# Greenhouse harvesting robot with two arms

**Who needs it and why**
- Growers' trial stations and horticultural institutes want to test robotic picking of sweet peppers in working greenhouses. They change hands and software often, and do their own repairs.
- We plan 60 robots a year.

**What it is**
- A wheeled robot with two arms, a fruit bin, cameras and a touch display. It drives along the aisle and picks one crop row at a time.

**Work it must do**
- Pick fruit hanging 0.8 to 1.6 m above the floor, up to 400 mm beyond the robot's own side.
- Hold fruit 40 to 100 mm across, up to 0.75 kg in each hand.
- Carry 25 kg in a bin of at least 30 litres that lifts out by hand.
- Drive at 0.7 m/s on level concrete, and turn round in a 1.5 m headland.
- Run four hours at an average of 260 W from a 48 V battery. One person swaps the battery in five minutes.
- Look over the crop from 1.2 m or higher. The raised cameras survive a 100 N sideways push.

**Limits**
- 700 mm wide, 1200 mm long and 1700 mm high, with the arms hanging.
- 120 kg empty.
- Warm air at up to 95 % humidity, with dripping water but no hosing.

**People nearby**
- It stops before it reaches a person in its path. Emergency stops are within reach from both ends.
- Powered parts leave a hand 100 mm against rigid parts of the cart (ISO 13854).

**Must fit**
- Hands: ISO 9409-1-31.5-4-M5.
- Display: VESA MIS-D 75.

**Cost**
- Build cost of 40,000 euros each.
- No more than 25,000 euros of tooling in total for our own pieces.

---

**What the aisle asks for**

The worst fruit hangs 400 mm beyond the cart's side, at 0.8 or 1.6 m. The drives must move 120 kg of robot and 25 kg of fruit. Everything else follows from reach, turning room and the people nearby.

**1. Turning in the headland: four fixed, driven wheels**

A steered axle on a 480 mm wheelbase, at 40 degrees of lock, runs on a radius of 480 / tan 40 = 570 mm. The cart's outer corner then sweeps a circle of over 2 m. Skid steering turns the cart about its own middle, and the bumper corners sweep 1.21 m.

The price is scrub. At the mass limit a wheel carries on average 145 x 9.81 / 4 = 356 N. With a friction of 0.8 it slips at 356 x 0.8 x 0.125 = 36 N m. Each 200 W gear motor gives 25 N m rated and 50 N m peak, so turns use the peak.

The same side force loads the two 6204 bearings, 20 mm apart, with 36 / 0.020 = 1.8 kN, and the wheel's load adds up to 356 x 27 / 20 = 0.5 kN. Their static rating is about 6.5 kN. Two cross ribs keep the frame's sides square to the floor.

**2. Reaching high and low fruit: a lift, at the cart's edge**

The shoulders ride on a column 212 mm from the centreline, so the farthest fruit is 488 mm from the shoulder axis. A central column would make that 700 mm.

With a fixed shoulder at 1.2 m, the corners of the picking zone lie √(488² + 400²) = 631 mm away. The arm reaches 80 + 217 + 138 + 186 = 621 mm. A longer arm would need stronger joints throughout.

The lift moves the shoulders from 926 to 1418 mm. The farthest point is then √(488² + 182²) = 521 mm away, which leaves 100 mm for bending the arm. The cart turns round to pick the other row.

The arms sit on the front and rear faces of one torso, so both reach the same row.

**3. Lifting without dropping: a screw inside the column**

A 16 x 10 ball screw runs inside a 44 mm square aluminium column. The torso rides on a 15 mm rail outside it. Torso, arms and fruit weigh about 16 kg, or 157 N. The 0.64 N m motor drives through a 1:1 belt and gives 2π x 0.64 / 0.010 x 0.85 = 340 N.

A belt can break, so a 1 N m brake sits on the screw itself. It holds 2π x 1 / 0.010 = 628 N. Polyurethane rings stop the nut at both ends. The rail has an end stop only at the top: at its foot, the torso's edge would pass one 1.5 mm away and could shear a finger.

**4. Thirteen joints from two actuators**

Six axes let an arm reach round leaves and still choose its angle of approach. Each joint has a hollow shaft, a frameless motor, a 100:1 strain wave reducer, a brake and a driver board. Two sizes, 62 and 46 mm across, cover both arms and the neck. A trial station exchanges a joint whole.

- Shoulder, arm level: about 4.2 kg centred 0.27 m out gives 11.1 N m, and the fruit adds 0.75 x 9.81 x 0.621 = 4.6 N m. Together that is 15.7 N m against 24 rated.
- Elbow: about 1.9 N m from the forearm, and 0.75 x 9.81 x 0.324 = 2.4 N m from the fruit. Together that is 4.3 N m against 5 rated.

Supply and data cores run from joint to joint through 7 mm bores and under covers, so no loops hang out into the crop.

**5. Holding a pepper: one cylinder, two fingers**

A small screw cylinder pushes a yoke that swings both fingers. They open to 116 mm. Each finger gets 50 N at a 17.5 mm lever, and its tip is 69 mm out, so it presses with 50 x 17.5 / 69 = 13 N. Two tips need a friction of 7.4 / 26 = 0.28 to hold 0.75 kg, and they wear silicone caps. The screw locks itself when power fails.

The forearm roll twists the fruit off, which saves a cutter.

**6. A body within the tooling budget**

An injection mould for the one-piece deck shell alone would exceed the 25,000 euros. The shell, the tower front and the bin are therefore thermoformed over one-sided tools. Flat ASA panels are laser-cut and bent hot. Arm and head covers are printed in PA12 without tools.

The frame is laser-cut S235, 3 mm in the sides, welded to box tubes.

A 30 mm steel box tube carries lidar, display and head. A 100 N push at the head, 842 mm above the tube's foot, makes 84 N m. Over a section modulus of 1960 mm³ that is 43 MPa.

**7. Four hours, low down**

The 14.4 kg battery lies between the axles and slides out at the side. It holds 48 x 30 = 1440 Wh. At a tenth of the charge the 12 V supply goes off and the robot stops, which leaves 1296 Wh for the 1040 Wh needed.

The doorway between the wheels is 174 mm wide, so the case measures 330 x 170 x 168 mm. It takes 75 cells of size 32700 and 6 Ah, five in parallel and fifteen in series. Two layers of five staggered rows have 90 places in 314 x 147 x 141 mm, and the spare ones leave room for the management board.

**8. Water and hands**

The electronics lie under the deck, with a gasketed hatch beneath the bin. Four tubes drain the deck.

Five radars stop the cart for people. Lift and arms work only while it stands. The lowered torso stops 108 mm above the rigid sleeve round the column, for a hand needs 100 mm and the ring under the nut can give 8 mm. Pressure-sensitive foam fills 75 mm of that gap and stops the lift.

**Making, at 60 a year**
- Frame, tower spine, brackets: laser, press brake, welding, powder coat.
- Arm brackets, column foot, torso webs: milled 6061; forearm and cross brackets in 7075.
- Motor housings, drums, axles, hubs: turned.
- Column: extruded 6063 with the bore and four screw ports in the section, then sawn and slotted.
- Bought: motors, reducers, bearings, ball screw, rail, wheels, battery, sensors, computers.

**Assembly and service**
1. Build and wire each actuator on the bench.
2. Weld and coat the frame; fit the axle units, then the electronics tray.
3. Bolt in the lift column with its screw; tension its belt by sliding the motor; slide in the belt guard.
4. Lay on deck and shell, then sleeve, rail and torso.
5. Build each arm on the bench, threading its cores, and hang it on four screws.
6. Raise the tower; add head, panels, bumpers and wheels.
7. Slide in the battery, then close the hatch and set in the bin. For a swap, two screws free the battery's panel, four its door, and one plug the pack.

**Check against the brief**
- Picking zone: met for reach, 521 mm needed of 621.
- Fruit size: met, 116 mm opening, and under 2 mm when shut. Grip on wet fruit, and twisting without a cutter: to be tested.
- Bin: about 38 litres, met. It lifts out by its rim over the 30 mm pegs, met when empty; full, it weighs over 25 kg, and whether one person may lift that has to be worked out (ISO 11228-1). The 25 kg load, and both arms' way to the bin: to be tested.
- Speed: one wheel turn a second gives 0.785 m/s, met. Headland: 1.21 m, met.
- Four hours: met on paper, 48 x 30 x 0.9 = 1296 Wh for 1040 Wh, enough until the battery has lost 19 % of its capacity. A 25 Ah pack would have only 40 Wh spare, and miss once it had lost 4 %. Five-minute swap: to be tested.
- Cameras: 1.32 m, met. Push: 43 MPa in the tower tube and 86 MPa in the plate on top of it, where S235 yields at 235 MPa, met there; the neck's joint and the printed head are to be tested.
- Size: about 605 wide, 1034 long, 1524 high with the lift up, met.
- Mass: 93 kg planned, but the pieces add up to about 107 kg; met, to be confirmed on the scales.
- Humidity and drips: to be tested.
- Stopping for people: to be tested. Emergency stops: two on the tower and one at the tail, the nearest 0.19 m in from the front bumper and 0.07 m from the rear one, met.
- Hand gap: 108 mm between torso and sleeve, and still 100 mm if the lift runs into its stop, met there; missed over the cable chain's fixed end, which stands 45 mm above the sleeve and leaves 63 mm, so the lift's lower stop has to rise by 45 mm; missed at the wheels, 23 mm from their arches, and at the arms, which only the controller keeps off the cart and each other. Before release the wheels need covers that keep hands out. How these close the arches from outside and from below the skirts, yet clear the floor and the battery's doorway and come off for a wheel change, has to be worked out; the model doesn't have them yet. While the arms work, the radars watch for people out to 2.05 m beyond the arms' reach and cut the arms' power. A hand stretched out ahead of the body takes 0.85 m of that (ISO 13855). At a walk of 1.6 m/s the rest leaves 1.2 / 1.6 = 0.75 s to stop them, to be tested from all sides before release too. The buyer hasn't yet said whether this may stand in for the 100 mm at the arms, so that miss stays open.
- Tool flange and display pattern: four M5 on a 31.5 mm circle, and M4 at 75 x 75 mm, met.
- Build cost and tooling: not costed. Prices for the parts, the forming tools and the column's extrusion die have to be added up before release. Shared actuators, one-sided forming tools and printed covers serve them.

Two trade-offs remain. The slot leaves the column soft in twist, with a torsion constant estimated at 24,000 mm⁴. A 10 N sideways pull at the fingertips turns it by 6200 x 545 / (26,000 x 24,000) = 0.005 rad, or 3 mm at the fruit. The wrist cameras have to correct for that. The elbow has only 0.7 N m in hand, so a heavier tool means lighter fruit.

design.py (build123d, millimetres) builds the pieces and their assembly, and ends with product, the parts list, where each made piece names the folder of its shop programs. Its other words: bodies: what moves as one, the first standing still; joins: how the copies of a body hold; joints: a tree, each at 0 in the pose drawn; stops: copies that meet at the end of a range; loops: pins that close a linkage; couples: gears, screws, belts and cables; followers: pushed along until they touch; rolls: how it runs on the floor; cables: drawn only; order: each copy with the way it comes from, and how far; show: about six seconds of the product at work; along: threaded on before the wire is fixed; slings: cloth or cord fast to two bodies; bends: pressed aside as the other moves; carries: the load of its use; yearly: how many are made in a year; spec: the ratings, loads, sizes and flows of such a product; drives: what moves each axis; tools: tool points with their payload; tolerances: datums, sizes and fits that matter, by piece. Part 1 of 6:

FILE: design.py
"""Greenhouse harvesting robot: a skid-steered cart with a display tower, a bin, and two six-axis arms on a lift column."""
import functools
import math
from collections import defaultdict, namedtuple
from contextlib import contextmanager

from build123d import *

# Frame: origin on the floor midway between the axles, nose toward -y, lift column on the +x side.

# ---- Body
HALF_W, NOSE_Y, TAIL_Y = 300, -550, 450
NOSE_R, TAIL_R = 100, 75  # corners in plan
BOW_R, BOW_ANGLE, BOW_FLAT = 1000, 7, 4  # the nose's bow, and the flat between bow and corner
SKIN = 3  # sheet of the panels, skirts and bands
SKIRT_Z, PANEL_Z, SEAM_Z, RIM_Z = 125, 175, 450, 497
SEAM_GAP, LAP, BOND = 1, 15, 1  # BOND: the arch liners' adhesive bead, and the foam tape of display and antenna
ARCH_R, ARCH_Z = 148, 140
BAND_Z, BAND_CORNER, NOSE_BAND_Y, TAIL_BAND_Y = 386, 24, -432, 320
NOTCH_X, NOTCH_Z, NOTCH_R = 172, 212, 24
SONAR_D, SONAR_Y, SONAR_Z = 24, 6, 397
NOSE_CAMERA_D, NOSE_CAMERA_Z = 12, 412
BUMPER_Z, BUMPER_H, BUMPER_T, BUMPER_WRAP, EDGE_DEPTH, EDGE_END_R = 120, 26, 6, 24, 14, 9
END_SCREW_X, END_SCREW_Z, BUMPER_EAR, EDGE_LEAD = 55, 155, 18, (83, 136)
TAIL_PORT_X, TAIL_PORT_Z, PORT_D = 140, 160, 22.5  # isolator and charging socket
TAIL_BUMPER_Z, NOSE_VENT, NOSE_VENT_Z = 118, (220, 8), 190
RADAR, RADAR_X, RADAR_Z = (64, 44, 20), 52, 417  # behind the nose band, and amid the tail band
FLANK_RADAR_Y, FLANK_RADAR_Z, RADAR_TOE, WEDGE_TIP = (-375, 340), 400, 35, 1.2  # behind the flanks, turned toward the arms
DOOR_SEAM, DOOR_SEAM_R, OVER_DOOR_SCREW = (103, 258), 8, (0, 288)  # top corners of the battery door's panel, in the -x flank
PANEL_SCREWS = [(-428, 207), (-360, 340), (-55, 205), (55, 205), (200, 340), (280, 340)]  # y, z on each flank

# ---- Deck shell and bin
DECK_Z, DECK_T = 470, 3
SHELL_SHEET, SHELL_WALL, DRAFT = 4, 3, 3
RIM_W, RIM_R, WELL_EDGE_R, WELL_FOOT_R, WELL_R = 30, 16, 9, 3, 50
WELL_FRONT, WELL_REAR, WELL_LEDGE = -482, 368, 18
HUMP_Z, HUMP_X, HUMP_FLARE, HUMP_FLARE_Z, HUMP_EDGE_R, HUMP_FRONT, HUMP_LEAN, HUMP_BLEND = 568, 124, 92, 577, 11, -527, 9, 20
DECK_SCREW_X = 259
BUTTON_X, BUTTON_Y = 205, 398  # on the rear ledge: the wheels' brake release behind the column; on the other side the tail's stop button
BIN_X, BIN_Y, BIN_L, BIN_W, BIN_H, BIN_R, BIN_FOOT_R = -66, 20, 572, 352, 209, 30, 14
BIN_LIP, BIN_HOOK, BIN_HOOK_ANGLE, BIN_RIM_R = 22, 8, 30, 6  # the rim turns out and down, for fingers to lift the bin by
BIN_SHEET, BIN_WALL = 6, 3
PEG_D, PEG_TIP, PEG_H, PEG_SEAT, PEG_X, PEG_Y = 52, 14, 30, 5, 100, 220  # cones that catch a bin set down 20 aside
HATCH, HATCH_T, DECK_BAYS = (-246, 134, -256, 296), 3, ((-215, 100, -104, 134), (50, 122, 170, 250), (-144, 12, -238, -136), (-144, 12, 166, 264))  # under the bin, over the electrics and the lift motor
HATCH_SCREW_X, HATCH_SCREW_PITCH, GASKET_W, GASKET_FREE, GASKET_T = (-230, 114), 240, 8, 3, 2
DRAIN_D, DRAIN_L, DRAIN_X, DRAIN_Y = 14, 170, 232, (-444, 338)  # in the well's corners, outside the frame

# ---- Tower and head
TOWER_Y, TOWER_Z, TOWER_TOP, TOWER_REAR = -520, 640, 1170, -310  # foot of the white face, roof, back
TOWER_LEAN, TOWER_HALF, TOWER_EDGE_R, TOWER_BROW_R, TOWER_BAND = 4, 118, 22, 100, 46
TOWER_SHEET, TOWER_WALL, TOWER_BACK_R = 6, 3, 20
SCREEN_W, SCREEN_H, SCREEN_UP = 178, 290, 210  # window, and its middle above the face's foot
SLOT_W, SLOT_H, SLOT_UP = 164, 24, 399
LIDAR_D, LIDAR_Y, LIDAR_H = 88, -476, 66
NECK_Y, NECK_D, NECK_FOOT_D, NECK_H = -364, 92, 108, 62
HEAD_W, HEAD_DEEP, HEAD_H, HEAD_Z, HEAD_FULL, HEAD_WALL = 284, 224, 200, 1322, 2.7, 2
VISOR_H, VISOR_UP, HEAD_BACK_W, HEAD_BACK_H, HEAD_LEDGE, HEAD_CUP_D, HEAD_POSE = 158, 2, 226, 138, 6, 99, 24
HEAD_LEDGE_T, HEAD_PRINT_TILT, HEAD_POST_Y = 2.4, 30, 36
STOP_X, STOP_Y, STOP_Z = -60, -375, 1060  # stop buttons on the tower's back and on its flank, both away from the arms
RESET_Y, RESET_Z = -430, 720  # the reset button, on that flank and beyond the arms' reach
ANTENNA_W, ANTENNA_L, ANTENNA_T, ANTENNA_Y, ANTENNA_Z = 20, 220, 1, -390, 960  # the modem's antenna, upright inside the tower's +x flank and clear of all metal
RIB_T, RIB_W, RIB_OFF, RIB_GAP = 2, 20, 19, 0.5  # ribs of the spine, above and below the stop buttons

EYE_X, EYE_Y = 30, -78  # lenses and back of the stereo camera, from the head's middle
SPINE_W, SPINE_FOOT_T, SPINE_TOP_T, SPINE_SCREW_X, BACK_SCREW_Z = 30, 10, 6, 60, (530, 780, 1090)
DISPLAY_DEEP, DISPLAY_SPAN, VESA, TOWER_CABLE, TOWER_CABLE_D = 22, 200, 75, (-8, -372), 44  # VESA MIS-D 75

# ---- Wheels
WHEEL_D, WHEEL_W, RIM_D, AXLE_Y = 250, 80, 160, 240
AXLE_D, AXLE_COLLAR, AXLE_BEARING, AXLE_BEARING_Z = 20, 26, (20, 47, 14), (26, 46)  # z from the frame's side outward
HUB_Z, HUB_FACE, HUB_END, HUB_D, HUB_PILOT, WHEEL_PCD, WHEEL_DISC = 60, 78, 84, 76, 40, 58, 6
RIM_WEB, RIM_BEAD_D, HUB_CAP_D, HUB_CAP_WALL, HUB_CAP_BARB, HUB_CAP_BOSS = 4, 112, 78, 1.5, 0.4, 36
DRIVE_FLANGE, DRIVE_PCD, DRIVE_PILOT, DRIVE_SHAFT, DRIVE_SHAFT_L, HOUSING_PILOT = 96, 82, 50, 14, 22, 60

# ---- Frame and electrics
FRAME_X, FRAME_T, FRAME_FRONT, FRAME_REAR, FLOOR_Z, FLOOR_T, FLOOR_Y = 200, 3, -480, 400, 72, 1.5, 300
FLOOR_DRAIN, END_DRAIN = (140, 295), (130, -75)  # drain holes, through which floor and end brackets are also screwed down to have their edges broken
CROSS_RIB_Y, CROSS_RIB_H, CROSS_RIB_TIP, CROSS_RIB_FOOT, CROSS_RIB_WAIST, CROSS_RIB_CORNER = 300, 100, 8, 70, 14, 5  # ribs across the floor, beside both axles
HORN_Y, TAIL_HORN_Y, HORN_ROOT_Z = NOSE_Y + 13.5, TAIL_Y - 2 * SKIN - 0.5, 180  # the side plates reach to the skirts behind both bumper bars
TUBE, TUBE_HALF, NUT_BAR_T, TUBE_Y = 25, 270, 6, (-415, -328, -120, 150, 280)
TUBE_Z = DECK_Z - DECK_T - TUBE
TRAY_Z, TRAY_T, TRAY_FRONT, TRAY_REAR, TRAY_SCREWS = 262, 3, -445, 135, [(-410, 282), (70, 282)]
BATTERY, BATTERY_PLUG, BATTERY_PLAY, STRAP_W, STRAP_X, STRAP_FOOT = (330, 170, 168), (22, 75, 134), 1, 25, 100, 12  # the plug: how far it stands out, its y and z
BATTERY_PAD, BATTERY_PAD_Z = (50, 40, 45), 207
DOOR_HALF, DOOR_TOP, DOOR_T, DOOR_EAR, DOOR_SCREW_Y, DOOR_SCREW_Z = 87, 248, 3, 18, 100, (98, 243)  # the battery slides out here, between the wheels
FAN, FAN_AT, FAN_HOLES = 80, (-20, 362), 71.5
BOARD_L, BOARD_W, BOARD_AT, BOARD_UP, BOARD_SCREW = 120, 96, (0, -72), 7, (43, 55)
TERMINALS = {"supply": (-22, 50), "to contactors": (-36, 26), "from contactors": (-36, 18.8), "12 V": (38, 38), "lift driver": (38, 19), "24 V": (38, 0), "left driver": (38, -19), "right driver": (38, -38),
             "shunt": (-36, -44)}
POLE_PITCH = 7.2  # of the supply's XT60 plug

# ---- Lift
COLUMN_X, COLUMN_Y, COLUMN_W, COLUMN_R, COLUMN_TOP = 212, 215, 44, 8, 1460
SLEEVE_D, SLEEVE_WALL, SLEEVE_TOP = 100, 2, 715  # the torso ends 108 above the rigid sleeve, and 100 when its buffer ring gives: room for a hand (ISO 13854)
SAFETY_PAD_T, PAD_POCKET = 75, 50  # the sleeve goes on as a foam bumper, which trips within 8; the lift then stops in 16 more
TORSO_Z, TORSO_L, TORSO_W, TORSO_H, TORSO_R = 1198, 150, 100, 206, 7
LIFT_DOWN, LIFT_UP = 272, 220
# The lift's inside, in x and y from the column's axis
COLUMN_BORE, COLUMN_SLOT, TONGUE_W, COLUMN_PORT, COLUMN_CAP_T, COLUMN_PILOT = 32, 11.5, 9, 16, 8, 2
SCREW_D, SCREW_LEAD, NUT_D, NUT_L, NUT_NOSE = 16, 10, 28, 40, 24
BED_T, FOOT_T, FOOT_X, FOOT_Y, FOOT_SCREW, FIXED_BEARING, TOP_BEARING = 8, 18, 58, 50, (46, 38), (12, 28, 12), (10, 19, 5)
BELT_CENTRES, PULLEY_D, PULLEY_Z, PULLEY_H, LIFT_MOTOR_Z, LIFT_MOTOR_PCD = 125, 30.7, 387, 28, 382, 70
RETAINER_D, RETAINER_T, SCREW_BRAKE_D, SCREW_BRAKE_T, SCREW_BRAKE_PCD = 58, 13, 56, 16, 48
HANGER_HALF, BELT_SLOT, GUARD_HALF, GUARD_SCREW_Y, SHAFT_FLAT, FOOT_SUNK = 42, (-2, 5), 22.5, 12, 0.5, 10
RAIL_H, RAIL_PITCH, BLOCK_H, BLOCK_L, BLOCK_Z, BUFFER_L = 10, 40, 16, 42, (-70, -8), 10  # miniature profile rail 15
RAIL_W, RAIL_END, BUFFER_W, BUFFER_H = 15, 10, 20, 13
BUFFER_RING, BUFFER_RING_L, OVERRUN = (20, 30), 36, 8  # a ring round the screw stops the nut at each end; the rail runs on while it gives
BUFFER_SEAT_L, SEAT_PIN, SEAT_PIN_L = 23, 6, 12  # the lower ring's seat lies on four pins, which the safety pad covers
HOOD_L, HOOD_WALL, HOOD_PLAY, HOOD_BRIM, HOOD_RISE = 98, 1.5, 0.4, 4, 70  # the finger guard that slides on the top of the column
WEB_T, WEB_HALF, WEB_FRONT, CHEEK_T, CHEEK_HALF, WEB_SCREW_Z = 10, 38, 44, 6, 88, (-47, 62)
WEB_WINDOW_HALF, WEB_WINDOW_Z, WEB_WINDOW_R = 22, (46, 82), 8  # lightens the web above the blocks
NUT_BLOCK_Z, TONGUE_SCREW_Z, TORSO_SCREW, FACE_SCREW_Z = (-78, -46), (-70, -54), (12, 47), 40
LIFT_CABLES, PAD_LEAD, SEAL_W, SEAL_T = ((-30, -27), (-23, -32)), (-13, -37), 24, 1
CHAIN_X, CHAIN_Y, CHAIN_W, CHAIN_H, CHAIN_ROOM, CHAIN_R = -31.5, 7, 13, 10, 7, 15  # the cable chain's loop hangs inside the sleeve
SKIRT_GAP, SKIRT_GAP_ANGLE = 14, 146  # the sleeve cap's skirt is open where the chain rises
CHAIN_FIXED_Z, CHAIN_LOOP_Z, CHAIN_MOVING_Z, CHAIN_LUG = 748, 630, -84, 12  # the moving end from the torso's middle
BED_Z = TUBE_Z - 2
FOOT_Z = BED_Z + BED_T
COLUMN_Z = FOOT_Z + FOOT_T
SCREW_BRAKE_Z = FOOT_Z - RETAINER_T - SCREW_BRAKE_T
COLUMN_END = COLUMN_TOP - COLUMN_CAP_T - 2
LIFT_LANE = BED_Z - 7  # the lift's leads come in at this height
RAIL_Z = (TORSO_Z + BLOCK_Z[0] - LIFT_DOWN - BLOCK_L / 2 - 2 * OVERRUN, TORSO_Z + BLOCK_Z[1] + LIFT_UP + BLOCK_L / 2 + OVERRUN)  # the lowered torso rests above the rail's foot
BUFFER_SEAT_Z = TORSO_Z + NUT_BLOCK_Z[0] - LIFT_DOWN - BUFFER_RING_L - BUFFER_SEAT_L

# ---- Arms
DRUM_D, DRUM_L = 76, 86
SHOULDER_DROP, SHOULDER_IN, SHOULDER_HALF, SHOULDER_TOP = 80, 20, 31, 16  # second axis below and inside the first flange; its cover
UPPER_ARM, FOREARM, WRIST = 177, 98, 33  # from a cross axis to the seat that follows it
CROSS_UP, CROSS_SEAT = 33, 20  # a cross axis above the roll flange before it; its actuator's seat beside the limb's axis
COVER, PLAY = 2, 0.25  # wall of printed covers, and their room round what they cover
SHOULDER_SEAT, FLANGE_T, BLOCK_COVER = 20.5, 8, (50, 125)
GUSSET_X, GUSSET_Y, GUSSET_TIP_R = 46, 6, 1.5  # the shoulder bracket's web, from its flange to its ring
SWING_PORT, SWING_FEED_R, DUCT_X = 60, 37, (55, 71)  # the second actuator is turned so that its feed runs in a duct of the cover
CLOCK_PIN, CLOCK_PIN_L, SPRING_PIN_L = 3, 4, 10  # pins that clock each link on its flange, and each drum on its cheek
TOOL_PCD, TOOL_RECESS, TOOL_PIN, TOOL_PIN_L = 31.5, 20, 5, 5  # ISO 9409-1-31.5-4-M5
FRONT_POSE = (0, 0, 24, 85, 0, 0)
REAR_POSE = (96, 0, 0, 26, 0, 0)
RANGES = ((-170, 170), (-10, 105), (-170, 170), (-100, 100), (-170, 170), (-100, 100))

# ---- Gripper: z from the tool flange, fingers open along x
ADAPTER_D, ADAPTER_T, EAR_Y, EAR_T, PALM_Y, PALM_GAP, PALM_TOP = 48, 8, 18.5, 5, 11, 7.1, 86
PIVOT_X, PIVOT_Z, YOKE_PIN_X, GRIP_STROKE = 22, 76, 4.5, 16  # drawn at half stroke; wide open, the tips are 116 apart
FINGER_SEAT, FINGER_T, FINGER_W, FINGER_SCREWS, TIP_Z, TIP_D = 13, 6, 14, (18, 26), 69, 14  # from a pivot
CYLINDER_Z, CYLINDER_SCREWS, CAMERA_SCREWS = (14, 53), (22, 43), [(-9, 55), (9, 55)]
PALM_X, CAMERA_Z, CYLINDER_LEAD_Z = 13, 26, 20
CUFF_WALL, CUFF_END, CUFF_SCREW, CUFF_LUG = 1.5, (24, 32), (-7, 12.5), 4  # the cuff over the hand's leads: half its width and its height at the camera; y and z of its screws

# ---- Joint actuators: z from the seat of the reducer's case toward the output
Size = namedtuple("Size", "d unit pitch spigot hub seat pcd screw screws length out_pcd out_screw plate motor stack overhang gap_d gap rotor room brake")
SMALL = Size(d=46, unit=17, pitch=28, spigot=34, hub=30, seat=5, pcd=41, screw=2.5, screws=4, length=25, out_pcd=23.5, out_screw=3, plate=5,
             motor=40, stack=8, overhang=3.6, gap_d=25.5, gap=0.4, rotor=17, room=42, brake=39)
LARGE = Size(d=62, unit=31, pitch=43.2, spigot=48, hub=44, seat=8, pcd=56, screw=3, screws=6, length=40, out_pcd=34, out_screw=4, plate=6,
             motor=50, stack=14, overhang=4, gap_d=35, gap=0.6, rotor=26, room=57, brake=48)
RATIO, ROTOR_BEARING, SHAFT_BORE, CABLE_TUBE, CABLE_BORE, TUBE_LIP = 100, (10, 19, 5), 8.7, 8, 7, 0.4
DRIVER_D, DRIVER_HOLE, DRIVER_T, DRIVER_PCD = 41, 8, 1.2, 34
LEAD_R, LEAD_NOTCH, LEAD_LOOP, LEAD_ANGLES = 18, 3.2, 3.2, {"motor": 90, "brake": -150}  # these leads come up through notches in the board's rim
PLUGS = {"bus in": (17, 150, 7), "bus out": (17, -90, 7), "motor": (17.2, 60, 4.5), "brake": (15.5, 180, 1.6)}  # all face the cap: radius, angle, height of socket and plug together
CAP_H, CAP_ROOF, CAP_WALL, CAP_GASKET, CAP_GASKET_FREE = 10, 1.5, 2, 1, 1.5  # heights from the board
FEED_H, FEED_R, GROMMET_D, BUNDLE_D, BOARD_POST, LIMITER = 5, 14.7, 6, 3.9, 5, (2.2, 3.2, 3)
RING_ROOM, ROTOR_POLES_R, OUTPUT_RING_D, OUTPUT_RING_T, RING_GAP, OUTPUT_SENSOR_R = 4.5, (10, 13), 17, 2.5, 0.5, 7.6
TIGHT, PIN_TIGHT = 0.01, 0.02  # seats of ball bearings; holes reamed under size for m6 pins


# ======== Modelling helpers ========
ADD, CUT = Mode.ADD, Mode.SUBTRACT
PITCH = {2: 0.4, 2.5: 0.45, 3: 0.5, 4: 0.7, 5: 0.8, 6: 1, 8: 1.25}
CLEAR = {2: 2.4, 2.5: 2.9, 3: 3.4, 4: 4.5, 5: 5.5, 6: 6.6, 8: 9}
CAP_HEAD = {2: 3.8, 2.5: 4.5, 3: 5.5, 4: 7, 5: 8.5, 6: 10, 8: 13}
SEAT_COUNTERBORE = {2.5: 5.3, 3: 6.3}  # for the actuators' case screws: as wide as a wall of 0.8 to the spigot's bore allows
CLINCH = {4: (5.4, 7.9), 5: (6.4, 8.7)}  # self-clinching nuts: hole, body
RIVET_NUT_HOLE, RIVET_NUT_HEAD, WASHER_T, SPACER_D = 6, 1, 0.8, 6
UP, DOWN, EAST, WEST, AFT, FORE = (0, 0, 1), (0, 0, -1), (1, 0, 0), (-1, 0, 0), (0, 1, 0), (0, -1, 0)
SIDE = Plane(origin=(0, 0, 0), x_dir=(0, 1, 0), z_dir=(1, 0, 0))  # sketch in y, z; extrudes along +x
FRONT = Plane.XZ  # sketch in x, z; extrudes along -y
FAR = 1200  # a length that passes right through


def sin(a): return math.sin(math.radians(a))
def cos(a): return math.cos(math.radians(a))
def tan(a): return math.tan(math.radians(a))
def circle_of(d, n, start=0): return [(d / 2 * cos(start + 360 * k / n), d / 2 * sin(start + 360 * k / n)) for k in range(n)]
def polar(r, a, across=0): return r * cos(a) - across * sin(a), r * sin(a) + across * cos(a)
def corners(x, y): return [(x, y), (-x, y), (-x, -y), (x, -y)]


def outline(points):
    """A closed sketch through (u, v) or (u, v, corner radius)."""
    with BuildSketch() as sketch:
        Polygon(*[p[:2] for p in points], align=None)
        for p in points:
            if len(p) > 2 and p[2]:
                fillet(sketch.vertices().sort_by_distance((*p[:2], 0))[0], p[2])
    return sketch.sketch


def panel(u0, u1, v0, v1, r=0):
    return outline([(u0, v0, r), (u1, v0, r), (u1, v1, r), (u0, v1, r)])


def discs(d, at=((0, 0),)):
    with BuildSketch() as sketch:
        with Locations(*at):
            Circle(d / 2)
    return sketch.sketch


def slot(a, b, d):
    with BuildSketch() as sketch:
        SlotCenterPoint(((a[0] + b[0]) / 2, (a[1] + b[1]) / 2), b, d)
    return sketch.sketch


def pad(sketch, start, end, plane=Plane.XY, mode=ADD):
    """Extrudes a sketch between two levels of a plane."""
    return extrude(plane.offset(start) * sketch, amount=end - start, dir=plane.z_dir, mode=mode)


def block(x0, x1, y0, y1, z0, z1, r=0, mode=ADD): pad(panel(x0, x1, y0, y1, r), z0, z1, mode=mode)
def rod(d, start, end, at=((0, 0),), plane=Plane.XY, mode=ADD): pad(discs(d, at), start, end, plane, mode)
def spin(section, mode=ADD): revolve(FRONT * outline(section), Axis.Z, mode=mode)
def ring(inner, outer, z0, z1, mode=ADD): spin([(inner / 2, z0), (outer / 2, z0), (outer / 2, z1), (inner / 2, z1)], mode)


def broken(section, c=0.3):
    """A turned section in which each corner marked (r, z, True) has a lead-in chamfer."""
    out = []
    for k, p in enumerate(section):
        for q in (section[k - 1], section[(k + 1) % len(section)]) if len(p) > 2 else (None,):
            f = c / math.dist(p[:2], q[:2]) if q else 0
            out.append((p[0] + f * (q[0] - p[0]), p[1] + f * (q[1] - p[1])) if q else p)
    return out


def through(d, at, along, depth, **more): return dict(at=tuple(at), along=tuple(along), d=d, depth=depth, blind=False, **more)
def reamed(d, at, along, depth, blind=False): return {**through(round(d - 0.2, 1), at, along, depth, ream=d), "blind": blind}
def sunk(m, at, along, depth, deep=None): return through(CLEAR[m], at, along, depth, counterbore=(math.ceil(2 * CAP_HEAD[m] + 0.5) / 2, deep or m + 0.2))
def clinched(m, at, along, depth): return through(CLINCH[m][0], at, along, depth, nut=m)


def tapped(m, at, along, deep, blind=True):
    core = round(m - PITCH[m], 2 if m < 4 else 1)
    return dict(at=tuple(at), along=tuple(along), d=core, depth=deep + 2 * PITCH[m] * blind, blind=blind, tap=m, tap_depth=deep)


def drill(holes):
    """Cuts a table of holes. Threads are plain, at their major diameter."""
    cutters = []
    for h in holes:
        r, deep = h.get("ream", h["d"]) / 2, h["depth"]
        wide, step = (h["tap"] / 2, h["tap_depth"]) if "tap" in h else (h["counterbore"][0] / 2, h["counterbore"][1]) if "counterbore" in h else (r, deep)
        mouth = [(h["countersink"] / 2, 0), (wide, h["countersink"] / 2 - wide)] if "countersink" in h else [(wide, 0)]
        section = [(0, 0), *mouth, (wide, step), *([(r, step), (r, deep)] if step < deep else []), (0, deep + 0.6 * r * h["blind"])]
        with BuildPart() as cutter:
            spin(section)
        cutters.append(Plane(h["at"], z_dir=h["along"]) * cutter.part)
    add(cutters, mode=CUT)


# A bent sheet, seen along its bends: one face runs from start along heading by steps, each a straight's length or
# (radius, angle to the left); the sheet lies to the left of that face.
Bent = namedtuple("Bent", "start heading steps t plane", defaults=(Plane.XY,))


def walk(bent, left=0.0):
    """Start, middle and end of each step, at a distance to the left of the face."""
    (x, y), a, out = bent.start, bent.heading, []
    for step in bent.steps:
        spots = []
        for f in (0, 0.5, 1):
            if isinstance(step, tuple):
                r, b = math.copysign(step[0], step[1]), a + f * step[1]
                p = (x + r * (sin(b) - sin(a)), y - r * (cos(b) - cos(a)))
            else:
                b, p = a, (x + f * step * cos(a), y + f * step * sin(a))
            spots.append((p[0] - left * sin(b), p[1] + left * cos(b)))
        (x, y), a = p, b
        out.append(spots)
    return out


def edges_of(bent, left=0.0):
    return [Edge.make_three_point_arc(*s) if isinstance(step, tuple) else Edge.make_line(s[0], s[2]) for step, s in zip(bent.steps, walk(bent, left))]


def sheet(bent, start, end):
    a, b = walk(bent), walk(bent, bent.t)
    pad(Face(Wire([*edges_of(bent), Edge.make_line(a[-1][2], b[-1][2]), *edges_of(bent, bent.t), Edge.make_line(b[0][0], a[0][0])])), start, end, bent.plane)


def top_edges(part, axis=Axis.Z, k=-1): return part.faces().filter_by(Plane(origin=(0, 0, 0), z_dir=axis.direction)).sort_by(axis)[k].outer_wire().edges()


# ======== Body panels, skirts and bands: laser-cut flat, then bent hot over a form ========
NOSE_FLAT = HALF_W - BOW_R * sin(BOW_ANGLE) - BOW_FLAT * cos(BOW_ANGLE) - NOSE_R * (1 - sin(BOW_ANGLE))
FLANK_FRONT = NOSE_Y + BOW_R * (1 - cos(BOW_ANGLE)) + BOW_FLAT * sin(BOW_ANGLE) + NOSE_R * cos(BOW_ANGLE)
FLANK_REAR = TAIL_Y - TAIL_R


def round_nose(inset, y):
    half = [y - FLANK_FRONT, (NOSE_R - inset, 90 - BOW_ANGLE), BOW_FLAT, (BOW_R - inset, BOW_ANGLE)]
    return Bent((inset - HALF_W, y), -90, [*half, 2 * NOSE_FLAT, *half[::-1]], SKIN)


def round_tail(inset, y):
    half = [FLANK_REAR - y, (TAIL_R - inset, 90)]
    return Bent((HALF_W - inset, y), 90, [*half, 2 * (HALF_W - TAIL_R), *half[::-1]], SKIN)


def round_bumper(inset, t):
    lead = Bent((-NOSE_FLAT, NOSE_Y + inset), 180, [(BOW_R - inset, -BOW_ANGLE), BOW_FLAT, (NOSE_R - inset, -BUMPER_WRAP), 10], t)
    half = [10, (NOSE_R - inset, BUMPER_WRAP), BOW_FLAT, (BOW_R - inset, BOW_ANGLE)]
    return Bent(walk(lead)[-1][2], -BOW_ANGLE - BUMPER_WRAP, [*half, 2 * NOSE_FLAT, *half[::-1]], t)


def round_tail_bumper(inset, t):
    corner, flat = (TAIL_R - inset, BUMPER_WRAP), HALF_W - TAIL_R
    lead = Bent((flat, TAIL_Y - inset), 0, [(corner[0], -BUMPER_WRAP), 10], t)
    return Bent(walk(lead)[-1][2], 180 - BUMPER_WRAP, [10, corner, 2 * flat, corner, 10], t)


FRONT_PANEL, REAR_PANEL = round_nose(0, AXLE_Y - SEAM_GAP / 2), round_tail(0, AXLE_Y + SEAM_GAP / 2)
NOSE_BAND, TAIL_BAND = round_nose(SKIN, NOSE_BAND_Y + LAP), round_tail(SKIN, TAIL_BAND_Y - LAP)
FRONT_SKIRT, REAR_SKIRT = round_nose(SKIN, -AXLE_Y - ARCH_R + LAP), round_tail(SKIN, FLANK_REAR - 5)
DOOR_PANEL = Bent((-HALF_W, AXLE_Y), -90, [2 * AXLE_Y], SKIN)
SIDE_SKIRT = Bent((SKIN - HALF_W, AXLE_Y - ARCH_R + LAP), -90, [2 * (AXLE_Y - ARCH_R + LAP)], SKIN)
BUMPER_BAR, TAIL_BUMPER_BAR = round_bumper(SKIN - BUMPER_T, BUMPER_T), round_tail_bumper(SKIN - BUMPER_T, BUMPER_T)
ARCH_LINER = Bent((ARCH_R + SKIN, SKIRT_Z - ARCH_Z), 90, [ARCH_Z - SKIRT_Z, (ARCH_R + SKIN, 180), ARCH_Z - SKIRT_Z], SKIN, SIDE)


def cut_arches(r):
    for y in (-AXLE_Y, AXLE_Y):
        pad(slot((y, ARCH_Z), (y, 0), 2 * r), -FAR, FAR, SIDE, CUT)


def door_panel_screws(): return [(y, z) for y, z in PANEL_SCREWS if abs(y) < DOOR_HALF]
def flank_screws(s): return PANEL_SCREWS if s > 0 else [*[p for p in PANEL_SCREWS if p not in door_panel_screws()], OVER_DOOR_SCREW]


def door_zone(inset):
    """From the side: its seams run square into the wheel arches."""
    half = [(AXLE_Y, 0), (AXLE_Y, ARCH_Z - inset), (DOOR_SEAM[0], DOOR_SEAM[1] - inset, DOOR_SEAM_R)]
    return outline([*half, *[(-y, *rest) for y, *rest in half[::-1]]])


def make_door_panel():
    with BuildPart() as part:
        sheet(DOOR_PANEL, PANEL_Z, SEAM_Z)
        pad(door_zone(SEAM_GAP), -FAR, 0, SIDE, Mode.INTERSECT)
        cut_arches(ARCH_R)
        rod(CLEAR[4] + 0.5, -FAR, 0, door_panel_screws(), SIDE, CUT)
    return part.part


def make_front_panel():
    with BuildPart() as part:
        sheet(FRONT_PANEL, PANEL_Z, SEAM_Z - SEAM_GAP)
        cut_arches(ARCH_R)
        pad(outline([(-FAR, BAND_Z), (NOSE_BAND_Y, BAND_Z, BAND_CORNER - 4), (NOSE_BAND_Y, FAR), (-FAR, FAR)]), -FAR, FAR, SIDE, CUT)
        pad(panel(-NOTCH_X, NOTCH_X, 0, NOTCH_Z, NOTCH_R), -FLANK_FRONT, FAR, FRONT, CUT)
        rod(SONAR_D + 0.4, -FAR, FAR, [(SONAR_Y, SONAR_Z)], SIDE, CUT)
        pad(door_zone(0), -FAR, 0, SIDE, CUT)
        for s in (-1, 1):
            rod(CLEAR[4] + 0.5, *sorted((0, s * FAR)), [p for p in flank_screws(s) if p[0] < AXLE_Y], SIDE, CUT)
    return part.part


def make_rear_panel():
    with BuildPart() as part:
        sheet(REAR_PANEL, PANEL_Z, SEAM_Z - SEAM_GAP)
        pad(slot((AXLE_Y, ARCH_Z), (AXLE_Y, 0), 2 * ARCH_R), -FAR, FAR, SIDE, CUT)
        pad(outline([(FAR, BAND_Z), (FAR, FAR), (TAIL_BAND_Y, FAR), (TAIL_BAND_Y, BAND_Z, BAND_CORNER - 4)]), -FAR, FAR, SIDE, CUT)
        rod(CLEAR[4] + 0.5, -FAR, FAR, [p for p in PANEL_SCREWS if p[0] > AXLE_Y], SIDE, CUT)
    return part.part


def make_nose_band():
    with BuildPart() as part:
        sheet(NOSE_BAND, BAND_Z - LAP, SEAM_Z - SEAM_GAP)
        rod(NOSE_CAMERA_D + 0.4, 0, FAR, [(0, NOSE_CAMERA_Z)], FRONT, CUT)
    return part.part


def make_tail_band():
    with BuildPart() as part:
        sheet(TAIL_BAND, BAND_Z - LAP, SEAM_Z - SEAM_GAP)
    return part.part


def make_front_skirt():
    with BuildPart() as part:
        sheet(FRONT_SKIRT, SKIRT_Z, NOTCH_Z + LAP)
        cut_arches(ARCH_R + SKIN + 0.5)
        pad(panel(FLANK_FRONT - 10, 0, PANEL_Z + LAP, FAR, 4), -FAR, FAR, SIDE, CUT)  # clear of the foremost panel brackets
        for s in (-1, 1):  # a web in the middle of the vent keeps its lips in line
            pad(slot((s * NOSE_VENT[1], NOSE_VENT_Z), (s * (NOSE_VENT[0] - NOSE_VENT[1]) / 2, NOSE_VENT_Z), NOSE_VENT[1]), 0, FAR, FRONT, CUT)
        rod(6, 0, FAR, [EDGE_LEAD], FRONT, CUT)
        rod(CLEAR[5] + 0.5, 0, FAR, [(x, END_SCREW_Z) for x in (-END_SCREW_X, END_SCREW_X)], FRONT, CUT)
    return part.part


def make_rear_skirt():
    with BuildPart() as part:
        sheet(REAR_SKIRT, SKIRT_Z, PANEL_Z + LAP)
        for s in (-1, 1):  # the arch runs into the corner, and is cut square to the sheet there
            pivot = Pos(s * (HALF_W - 2 * SKIN), AXLE_Y + ARCH_R) * Rot(0, 0, s * 12)
            extrude(pivot * (SIDE * slot((-ARCH_R, ARCH_Z), (-ARCH_R, 0), 2 * (ARCH_R + SKIN + 2))), amount=20, both=True, mode=CUT)
        rod(CLEAR[5] + 0.5, -FAR, 0, [(x, END_SCREW_Z) for x in (-END_SCREW_X, END_SCREW_X)], FRONT, CUT)
        rod(PORT_D, -FAR, 0, [(x, TAIL_PORT_Z) for x in (-TAIL_PORT_X, TAIL_PORT_X)], FRONT, CUT)
        rod(6, -FAR, 0, [EDGE_LEAD], FRONT, CUT)
    return part.part


def make_side_skirt():
    with BuildPart() as part:
        sheet(SIDE_SKIRT, SKIRT_Z, PANEL_Z + LAP)
        cut_arches(ARCH_R + SKIN + 0.5)
    return part.part


def make_arch_liner():
    with BuildPart() as part:
        sheet(ARCH_LINER, BOND, HALF_W - 2 * SKIN - FRAME_X - 0.5)
    return part.part


def make_liner_bead():
    with BuildPart() as part:
        sheet(ARCH_LINER, 0, BOND)
    return part.part


def bumper_y(tail): return TAIL_Y - SKIN if tail else NOSE_Y + SKIN - BUMPER_T
def bumper_holes(tail=False): return [through(CLEAR[5], (x, bumper_y(tail), END_SCREW_Z), AFT, BUMPER_T) for x in (-END_SCREW_X, END_SCREW_X)]


def make_bumper_bar(tail=False):
    z = TAIL_BUMPER_Z if tail else BUMPER_Z
    with BuildPart() as part:
        sheet(TAIL_BUMPER_BAR if tail else BUMPER_BAR, z, z + BUMPER_H)
        for x in (-END_SCREW_X, END_SCREW_X):  # ears keep the screws clear of the safety edge
            pad(slot((x, z + BUMPER_H / 2), (x, END_SCREW_Z), BUMPER_EAR), -bumper_y(tail) - BUMPER_T, -bumper_y(tail), FRONT)
        rod(6, -FAR, FAR, [EDGE_LEAD], FRONT, CUT)
        drill(bumper_holes(tail))
    return part.part


def make_safety_edge(tail=False):
    z, way = (TAIL_BUMPER_Z, round_tail_bumper) if tail else (BUMPER_Z, round_bumper)
    strip = way(SKIN - BUMPER_T - EDGE_DEPTH, EDGE_DEPTH)
    with BuildPart() as part:
        sheet(strip, z, z + BUMPER_H)
        fillet([part.edges().sort_by_distance((*end, z + BUMPER_H / 2))[0] for end in (walk(strip)[0][0], walk(strip)[-1][2])], EDGE_END_R)
        fillet(top_edges(part) + top_edges(part, k=0), 4)
    return part.part


# ======== Deck shell, tower face and bin: thermoformed, then routed ========
def plan(inset):
    """The body's outline from above."""
    return Face(Wire([*edges_of(round_nose(inset, 0)), *edges_of(round_tail(inset, 0))]))


def well(inset):
    return panel(RIM_W - HALF_W + inset, HALF_W - RIM_W - inset, WELL_FRONT + inset, WELL_REAR - inset, WELL_R - inset)


def hump(inset):
    """The hump under the lidar: hollow flanks, a leaning front and a rounded top. Its back is the wall of the well."""
    top, foot = HUMP_Z - inset, RIM_Z - 9 - inset
    flank = lambda z: (HUMP_X + HUMP_FLARE - math.sqrt((HUMP_FLARE + inset) ** 2 - (HUMP_FLARE_Z - z) ** 2), z)
    with BuildPart() as part:
        with BuildSketch(FRONT.offset(-WELL_FRONT - 60)) as face:
            with BuildLine():
                ThreePointArc(flank(foot), flank(RIM_Z + 30), flank(top))
                Polyline(flank(top), (0, top), (0, foot), flank(foot))
            make_face()
            mirror(about=Plane.YZ)
            fillet(face.vertices().group_by(Axis.Y)[-1], HUMP_EDGE_R - inset)
        extrude(amount=150)
        split(bisect_by=Plane((0, HUMP_FRONT + inset, HUMP_Z), z_dir=(0, cos(HUMP_LEAN), -sin(HUMP_LEAN))))
        fillet(part.faces().sort_by(Axis.Y)[0].edges().sort_by(Axis.Z)[1:], WELL_EDGE_R - inset)
    return part.part


@functools.cache
def deck_form(inset, foot=SEAM_Z):
    """The deck shell as a solid: outside at inset 0, the forming tool at the wall's inset."""
    with BuildPart() as pit:
        loft([Plane.XY.offset(z) * well((RIM_Z - z) * tan(DRAFT) - inset) for z in (DECK_Z + SHELL_WALL - inset, HUMP_Z + 5)], ruled=True)
        fillet(top_edges(pit, k=0), WELL_FOOT_R + inset)
    with BuildPart() as part:
        loft([Plane.XY.offset(z) * plan((z - SEAM_Z) * tan(DRAFT) + inset) for z in (foot, RIM_Z - inset)], ruled=True)
        fillet(top_edges(part), RIM_R - inset)
        add(hump(inset))
        fillet(part.edges(Select.NEW), HUMP_BLEND + inset)
        add(pit.part, mode=CUT)
        fillet(part.edges(Select.NEW), WELL_EDGE_R - inset)
    return part.part


def deck_opening():
    return well(WELL_LEDGE) + discs(SLEEVE_D + 2, [(COLUMN_X, COLUMN_Y)]) + panel(-TOWER_HALF - 10, TOWER_HALF + 10, WELL_FRONT + 5.5, 0, 10)


def deck_shell_holes():
    screws = [through(CLEAR[4] + 1, (s * DECK_SCREW_X, y, DECK_Z + SHELL_WALL), DOWN, SHELL_WALL) for s in (-1, 1) for y in TUBE_Y]
    return screws + [through(PORT_D, (s * BUTTON_X, BUTTON_Y, RIM_Z), DOWN, SHELL_WALL) for s in (-1, 1)]


def make_deck_shell():
    with BuildPart() as part:
        add(deck_form(0))
        add(deck_form(SHELL_WALL, SEAM_Z - 12), mode=CUT)
        pad(deck_opening(), DECK_Z - 1, DECK_Z + 8, mode=CUT)
        drill(deck_shell_holes())
    return part.part


def tower_half(y):
    """Half the tower's width: it widens toward the back by the draft."""
    return TOWER_HALF + (y - TOWER_Y) * tan(DRAFT)


TOWER_FACE = Plane((0, TOWER_Y, TOWER_Z), x_dir=(1, 0, 0), z_dir=(0, -cos(TOWER_LEAN), sin(TOWER_LEAN)))  # u across, v up the face
TOWER_PULL = (0, -cos(DRAFT), sin(DRAFT))  # off the forming tool


def tower_side(inset, rear=TOWER_REAR):
    """The tower's white outline from the side, down past its chin."""
    y = lambda z: TOWER_Y + (z - TOWER_Z) * tan(TOWER_LEAN) + inset / cos(TOWER_LEAN)
    knee, top = TOWER_Z + 14 + inset * tan(25), TOWER_TOP - inset
    return outline([(y(knee), knee, TOWER_EDGE_R + 6 - inset), (rear, knee - (rear - y(knee)) * tan(44)), (rear, top), (y(top), top, TOWER_BROW_R - inset)])


@functools.cache
def tower_form(inset, rear=TOWER_REAR):
    with BuildPart() as part:
        pad(tower_side(inset, rear), -2 * TOWER_HALF, 2 * TOWER_HALF, SIDE)
        pad(outline([(s * (tower_half(y) - inset), y) for s, y in ((-1, TOWER_Y - 20), (1, TOWER_Y - 20), (1, 0), (-1, 0))]), 0, 2 * FAR, mode=Mode.INTERSECT)
        fillet([e for e in part.edges() if abs(e.center().X) > 50 and e.center().Y < rear - 1], TOWER_EDGE_R - inset)
    return part.part


def flank_trim(s):
    """What is routed out of a flank: the black back shows there."""
    y = lambda z: TOWER_Y + (z - TOWER_Z) * tan(TOWER_LEAN) + TOWER_BAND
    top = TOWER_TOP - TOWER_BAND
    flank = Plane((s * (tower_half(0) + 1), 0, 0), x_dir=(s * sin(DRAFT), cos(DRAFT), 0), z_dir=(cos(DRAFT), -s * sin(DRAFT), 0))
    return flank * outline([(y(TOWER_Z - 20), TOWER_Z - 20), (TOWER_REAR + 10, TOWER_Z - 20), (TOWER_REAR + 10, top + 14), (y(top - 14), top - 14, TOWER_BROW_R - TOWER_BAND)])


def tower_windows():
    return panel(-SCREEN_W / 2, SCREEN_W / 2, SCREEN_UP - SCREEN_H / 2, SCREEN_UP + SCREEN_H / 2, 5) + slot((SLOT_H / 2 - SLOT_W / 2, SLOT_UP), (SLOT_W / 2 - SLOT_H / 2, SLOT_UP), SLOT_H)


def tower_face_holes():
    return [through(d, (x, NECK_Y + y, TOWER_TOP), DOWN, TOWER_WALL) for d, spots in ((SPACER_D + 0.5, drum_screws(SMALL)), (25, [(-9, 0)])) for x, y in spots]


def make_tower_face():
    with BuildPart() as part:
        add(tower_form(0))
        add(tower_form(TOWER_WALL, TOWER_REAR + 24), mode=CUT)
        split(bisect_by=Plane((0, TOWER_Y, TOWER_Z), z_dir=(0, sin(DRAFT), cos(DRAFT))))
        split(bisect_by=Plane((0, TOWER_REAR, TOWER_TOP), z_dir=TOWER_PULL))
        for s in (-1, 1):
            extrude(flank_trim(s), amount=30, dir=(-s * cos(DRAFT), -sin(DRAFT), 0), mode=CUT)
        pad(tower_windows(), -TOWER_WALL - 1, 1, TOWER_FACE, CUT)
        drill(tower_face_holes())
    return part.part


def round_tower_back():
    inset, front = TOWER_WALL + 0.5, TOWER_Y + TOWER_BAND - 8
    run = (TOWER_REAR - TOWER_BACK_R * (1 + sin(DRAFT)) - front) / cos(DRAFT)
    x = tower_half(front) - inset
    return Bent((x, front), 90 - DRAFT, [run, (TOWER_BACK_R, 90 + DRAFT), 2 * (x + run * sin(DRAFT) - TOWER_BACK_R * cos(DRAFT)), (TOWER_BACK_R, 90 + DRAFT), run], SKIN)


def round_lidar():
    inset = TOWER_WALL + 0.5
    corner = LIDAR_Y + TOWER_BACK_R * (1 - sin(DRAFT))
    flat = 2 * (tower_half(corner) - inset - TOWER_BACK_R * cos(DRAFT))
    return Bent((inset - tower_half(corner + 8 * cos(DRAFT)), corner + 8 * cos(DRAFT)), DRAFT - 90, [8, (TOWER_BACK_R, 90 - DRAFT), flat, (TOWER_BACK_R, 90 - DRAFT), 8], SKIN)


def on_flank(y, z, s=-1): return Plane((s * (tower_half(y) - TOWER_WALL - 0.5), y, z), x_dir=(s * sin(DRAFT), cos(DRAFT), 0), z_dir=(s * cos(DRAFT), -sin(DRAFT), 0))


TOWER_BACK, LIDAR_SURROUND = round_tower_back(), round_lidar()
STOP_FLANK, RESET_FLANK = on_flank(STOP_Y, STOP_Z), on_flank(RESET_Y, RESET_Z)
ANTENNA_SEAT = on_flank(ANTENNA_Y, ANTENNA_Z, 1).offset(-SKIN)
LIDAR_Z = HUMP_Z + 2
SURROUND_SCREWS = [(-28, LIDAR_Z - 24), (28, LIDAR_Z - 24)]


def make_lidar_surround():
    with BuildPart() as part:
        sheet(LIDAR_SURROUND, DECK_Z + 1, TOWER_Z + 1)
        pad(panel(-LIDAR_D / 2 - 1, LIDAR_D / 2 + 1, LIDAR_Z - 4, FAR, 2), 0, FAR, FRONT, CUT)
        rod(CLEAR[4] + 0.5, 0, FAR, SURROUND_SCREWS, FRONT, CUT)
    return part.part


def make_tower_back():
    with BuildPart() as part:
        sheet(TOWER_BACK, DECK_Z + 1, TOWER_TOP - TOWER_WALL - 0.6)
        tuck = TOWER_TOP - TOWER_EDGE_R - 2  # flanks and corners end under the white band
        y = lambda z: TOWER_Y + (z - TOWER_Z) * tan(TOWER_LEAN) + TOWER_BAND - 8
        seam, step = walk(LIDAR_SURROUND)[0][0][1] + SEAM_GAP, TOWER_Z + 2
        pad(outline([(-FAR, 0), (seam, 0), (seam, step), (y(step), step), (y(tuck), tuck, TOWER_BROW_R - 20), (TOWER_REAR - 40, tuck), (TOWER_REAR - 40, 2 * FAR), (-FAR, 2 * FAR)]), -FAR, FAR, SIDE, CUT)
        for s in (-1, 1):
            block(*sorted((s * (TOWER_BACK.steps[2] / 2 - 2), s * FAR)), -FAR, 0, tuck, 2 * FAR, mode=CUT)
        rod(PORT_D, 0, FAR, [(STOP_X, STOP_Z)], FRONT, CUT)
        for button in (STOP_FLANK, RESET_FLANK):
            rod(PORT_D, -SKIN - 1, 1, plane=button, mode=CUT)
        rod(CLEAR[4] + 0.5, 0, FAR, [(0, z) for z in BACK_SCREW_Z], FRONT, CUT)
    return part.part


def bin_plan(grow): return panel(*[s * (size / 2 + grow) for size in (BIN_W, BIN_L) for s in (-1, 1)], BIN_R + grow)
def bin_section(z, grow): return Plane.XY.offset(z) * bin_plan(grow)


@functools.cache
def bin_form(inset, top=BIN_H):
    wall = lambda z: bin_section(z, (z - BIN_H) * tan(DRAFT) - inset)
    with BuildPart() as dimple:  # takes a peg of the deck
        slope = (PEG_D - PEG_TIP) / 2 / PEG_H
        r, h = PEG_D / 2 + 2 + inset * math.hypot(1, slope), PEG_H + 3 + inset
        spin([(0, -1), (r + slope, -1), (r - h * slope, h, 3 + inset), (0, h)])
    with BuildPart() as part:
        loft([wall(inset), wall(top)], ruled=True)
        fillet(top_edges(part, k=0), BIN_FOOT_R - inset)
        with Locations(*corners(PEG_X, PEG_Y)):
            add(dimple.part, mode=CUT)
        fillet([e for w in part.faces().sort_by(Axis.Z)[0].inner_wires() for e in w.edges()], 6 - inset)
    return part.part


def bin_rim(inset):
    """What lies under the rim's upper face, or at the wall's inset under its lower one: a flat that ends in a hook."""
    flat = BIN_LIP - BIN_HOOK - inset * tan(BIN_HOOK_ANGLE / 2)
    with BuildPart() as part:
        loft([bin_section(BIN_H - inset - out * tan(BIN_HOOK_ANGLE), flat + out) for out in (0, BIN_LIP + 9 - flat)], ruled=True)
    return part.part


def bin_mouth(shape, z):
    """The edges where the wall meets the rim's face at this height."""
    return next(f for f in shape.faces().filter_by(Plane.XY) if abs(f.center().Z - z) < 0.01).inner_wires()[0].edges()


def make_bin():
    with BuildPart() as part:
        add(bin_rim(0))
        add(bin_rim(BIN_WALL), mode=CUT)
        pad(bin_plan(BIN_LIP), 0, FAR, mode=Mode.INTERSECT)
        add(bin_form(0, BIN_H - 1))
        add(bin_form(BIN_WALL, BIN_H + 10), mode=CUT)
        fillet(bin_mouth(part.part, BIN_H), BIN_RIM_R)
        fillet(bin_mouth(part.part, BIN_H - BIN_WALL), BIN_RIM_R - BIN_WALL)
    return part.part


# ======== Head: printed, sanded and painted ========
@functools.cache
def head_form(inset):
    a, b, c = HEAD_W / 2 - inset, HEAD_DEEP / 2 - inset, HEAD_H / 2 - inset
    radius = lambda t: (abs(cos(t) / a) ** HEAD_FULL + abs(sin(t) / c) ** HEAD_FULL) ** (-1 / HEAD_FULL)
    with BuildPart() as part:
        with BuildSketch(FRONT):
            with BuildLine():
                Spline([(0, -c), *[(radius(t) * cos(t), radius(t) * sin(t)) for t in (-65, -45, -30, -15, 0, 15, 30, 45, 65)], (0, c)], tangents=[(1, 0), (-1, 0)])
                Line((0, c), (0, -c))
            make_face()
        revolve(axis=Axis.Z)
    return part.part.solid().rotate(Axis.Z, 90).transform_geometry(Matrix([[1, 0, 0, 0], [0, b / a, 0, 0], [0, 0, 1, 0]]))


def visor_zone(inset):
    """From the side: the black visor reaches back to the head's widest line."""
    top, foot = VISOR_UP + VISOR_H / 2 - inset, VISOR_UP - VISOR_H / 2 + inset
    with BuildPart() as zone:
        pad(outline([(-HEAD_DEEP, foot), (-2 - inset, foot, 46 - inset), (-2 - inset, top - 4, 50 - inset), (-HEAD_DEEP, top + 12)]), -HEAD_W, HEAD_W, SIDE)
    return zone.part


def head_back_zone(inset):
    """A cone from the head's middle, so that the black back has a square edge."""
    rim = panel(inset - HEAD_BACK_W / 2, HEAD_BACK_W / 2 - inset, inset - HEAD_BACK_H / 2, HEAD_BACK_H / 2 - inset, 60 - inset)
    with BuildPart() as cone:
        loft([FRONT.offset(-80 * f) * rim.scale(f) for f in (0.4, 1.6)], ruled=True)
    return cone.part


def head_floor(): return TOWER_TOP + drum_length(SMALL) + hub_face(SMALL) - HEAD_Z

@functools.cache
def head_shell():
    with BuildPart() as part:
        add(head_form(0))
        add(head_form(HEAD_WALL + HEAD_LEDGE_T) & Box(HEAD_W - 15, FAR, FAR, mode=Mode.PRIVATE), mode=CUT)  # thicker at the temples, where the halves are bonded
        for zone in (visor_zone, head_back_zone):
            add(zone(HEAD_LEDGE), mode=CUT)
            add(zone(0) - head_form(HEAD_WALL), mode=CUT)  # visor and back lie flush on a ledge
        rod(HEAD_CUP_D + 0.3, -HEAD_H, -HEAD_H / 4, mode=CUT)
    return part.part


def head_half_lies(up): return Rot(-HEAD_PRINT_TILT * up, 0, 0)


def make_head_half(up):
    """Crown (1) or chin (-1), drawn as it lies in the printer. They are bonded, and the seam is filled"""
    with BuildPart() as part:
        add(head_half_lies(up) * head_shell())
        split(bisect_by=Plane((0, 0, 0), z_dir=(head_half_lies(up) * Pos(0, 0, up)).position))
    return part.part


def head_cup_section():
    """The head stands on the neck's output flange by this cup, in which the neck turns."""
    floor, foot, well, r = head_floor(), 2 - HEAD_H / 2, NECK_D / 2 + 1.5, HEAD_CUP_D / 2
    return broken([(well, foot), (r, foot), (r, floor + 3, 1), (7.5, floor + 3), (7.5, floor), (SMALL.hub / 2 + 0.02, floor), (SMALL.hub / 2 + 0.02, floor - 1, 1), (well, floor - 1)])


def head_cup_holes():
    return [*[through(CLEAR[3], (x, y, head_floor() + 3), DOWN, 4) for x, y in output_screws(SMALL)], reamed(CLOCK_PIN - PIN_TIGHT, (*clock_pin(SMALL), head_floor() + 3), DOWN, 4)]


def make_head_cup():
    with BuildPart() as part:
        spin(head_cup_section())
        drill(head_cup_holes())
    return part.part


def make_visor():
    with BuildPart() as part:
        add(head_form(0))
        add(head_form(HEAD_WALL - 0.1), mode=CUT)
        add(visor_zone(PLAY), mode=Mode.INTERSECT)
        rod(14, 0, FAR, [(-EYE_X, 0), (EYE_X, 0)], FRONT, CUT)  # the stereo camera looks out here
    return part.part


def make_head_back():
    with BuildPart() as part:
        add(head_form(0))
        add(head_form(HEAD_WALL - 0.1), mode=CUT)
        add(head_back_zone(PLAY), mode=Mode.INTERSECT)
        rod(13, 1 - HEAD_DEEP / 2, -HEAD_POST_Y, plane=FRONT)  # one screw holds it to the camera bracket
        rod(8.4, -HEAD_DEEP, -HEAD_POST_Y - 4, plane=FRONT, mode=CUT)
        rod(CLEAR[4] + 0.5, -HEAD_DEEP, 0, plane=FRONT, mode=CUT)
    return part.part


def make_neck():
    """Stands on the tower's roof, whose brow its flared foot follows."""
    r, foot = NECK_D / 2, NECK_FOOT_D / 2
    with BuildPart() as part:
        with Locations((0, NECK_Y, TOWER_TOP)):
            with BuildPart(mode=Mode.PRIVATE) as collar:
                spin([(r - COVER, -8), (foot, -8), (foot, 3), (r, 12, 12), (r, NECK_H), (drum_d(SMALL) / 2 + 0.1, NECK_H), (drum_d(SMALL) / 2 + 0.1, NECK_H - 8), (r - COVER, NECK_H - 8)])
            add(collar.part)
        pad(tower_side(-0.1, TOWER_REAR + 20), -FAR, FAR, SIDE, CUT)
    return part.part


# ======== Joint actuator, in two sizes ========
Levels = namedtuple("Levels", "case wall stack_top stack_end seat plate brake rings board board_back end front_bearing rear_bearing")


def levels(size):
    """Where each part of an actuator ends, from the reducer's seat back to the cap."""
    case = -size.unit
    wall = case - 7.5
    stack_top = wall - 0.5 - size.overhang
    stack_end = stack_top - size.stack
    seat = stack_end - size.overhang - 0.8
    brake = seat - 3 - 7
    board = brake - RING_ROOM - 1.8
    return Levels(case, wall, stack_top, stack_end, seat, seat - 3, brake, brake - RING_ROOM, board, board - DRIVER_T, board - DRIVER_T - CAP_H, wall - 0.2, seat - 1.6)


def hub_face(size): return size.seat + 2
def case_screws(size): return circle_of(size.pcd, size.screws, 180 / size.screws)
def output_screws(size): return circle_of(size.out_pcd, 4, 45)
def clock_pin(size): return size.out_pcd / 2, 0
def driver_screws(): return circle_of(DRIVER_PCD, 3)
def joint_brake_screws(): return circle_of(DRIVER_PCD, 3, 60)
def lead_way(name="motor"): return polar(LEAD_R, LEAD_ANGLES[name])
def plug_spot(name, across=0): return polar(*PLUGS[name][:2], across)
def feed_level(size): return levels(size).board_back - FEED_H


def motor_housing_section(size):
    z, r, seat = levels(size), size.d / 2, (ROTOR_BEARING[1] - TIGHT) / 2
    coils, stator, shoulder = size.motor / 2 - 1.1, size.motor / 2 + 0.025, z.front_bearing + ROTOR_BEARING[2]
    return broken([(8, z.case - 1.7), (size.spigot / 2 + 0.01, z.case - 1.7), (size.spigot / 2 + 0.01, z.case, 1), (r, z.case, 1), (r, z.board_back, 1), (size.room / 2 + 0.15, z.board_back, 1), (size.room / 2 + 0.15, z.plate - 2),
                   (size.room / 2, z.plate - 1), (size.room / 2, z.seat),
                   (stator, z.seat, 1), (stator, z.stack_top), (coils, z.stack_top), (coils, z.wall), (seat, z.wall, 1), (seat, shoulder), (8, shoulder)])


def motor_housing_holes(size):
    return [tapped(size.screw, (x, y, levels(size).case), DOWN, size.length - size.unit - 1.5) for x, y in case_screws(size)]


def make_motor_housing(size):
    with BuildPart() as part:
        spin(motor_housing_section(size))
        drill(motor_housing_holes(size))
    return part.part


def rotor_shaft_section(size):
    z, r, seat, bore = levels(size), (ROTOR_BEARING[0] + TIGHT) / 2, size.rotor / 2 - 0.015, SHAFT_BORE / 2
    front, rear, end = z.front_bearing, z.rear_bearing + ROTOR_BEARING[2], z.rings + OUTPUT_RING_T + RING_GAP
    return broken([(bore, z.case + 6), (r, z.case + 6, 1), (r, front), (6, front), (6, z.stack_top + 1.2), (seat + 1.2, z.stack_top + 1.2), (seat + 1.2, z.stack_top), (seat, z.stack_top),
                   (seat, z.stack_end, 1), (6, z.stack_end), (6, rear), (r, rear), (r, end, 1), (bore, end)])


def make_rotor_shaft(size):
    with BuildPart() as part:
        spin(rotor_shaft_section(size))
    return part.part


def plate_d(size): return size.room + (0.08 if size is LARGE else 0.06)  # pressed into the housing
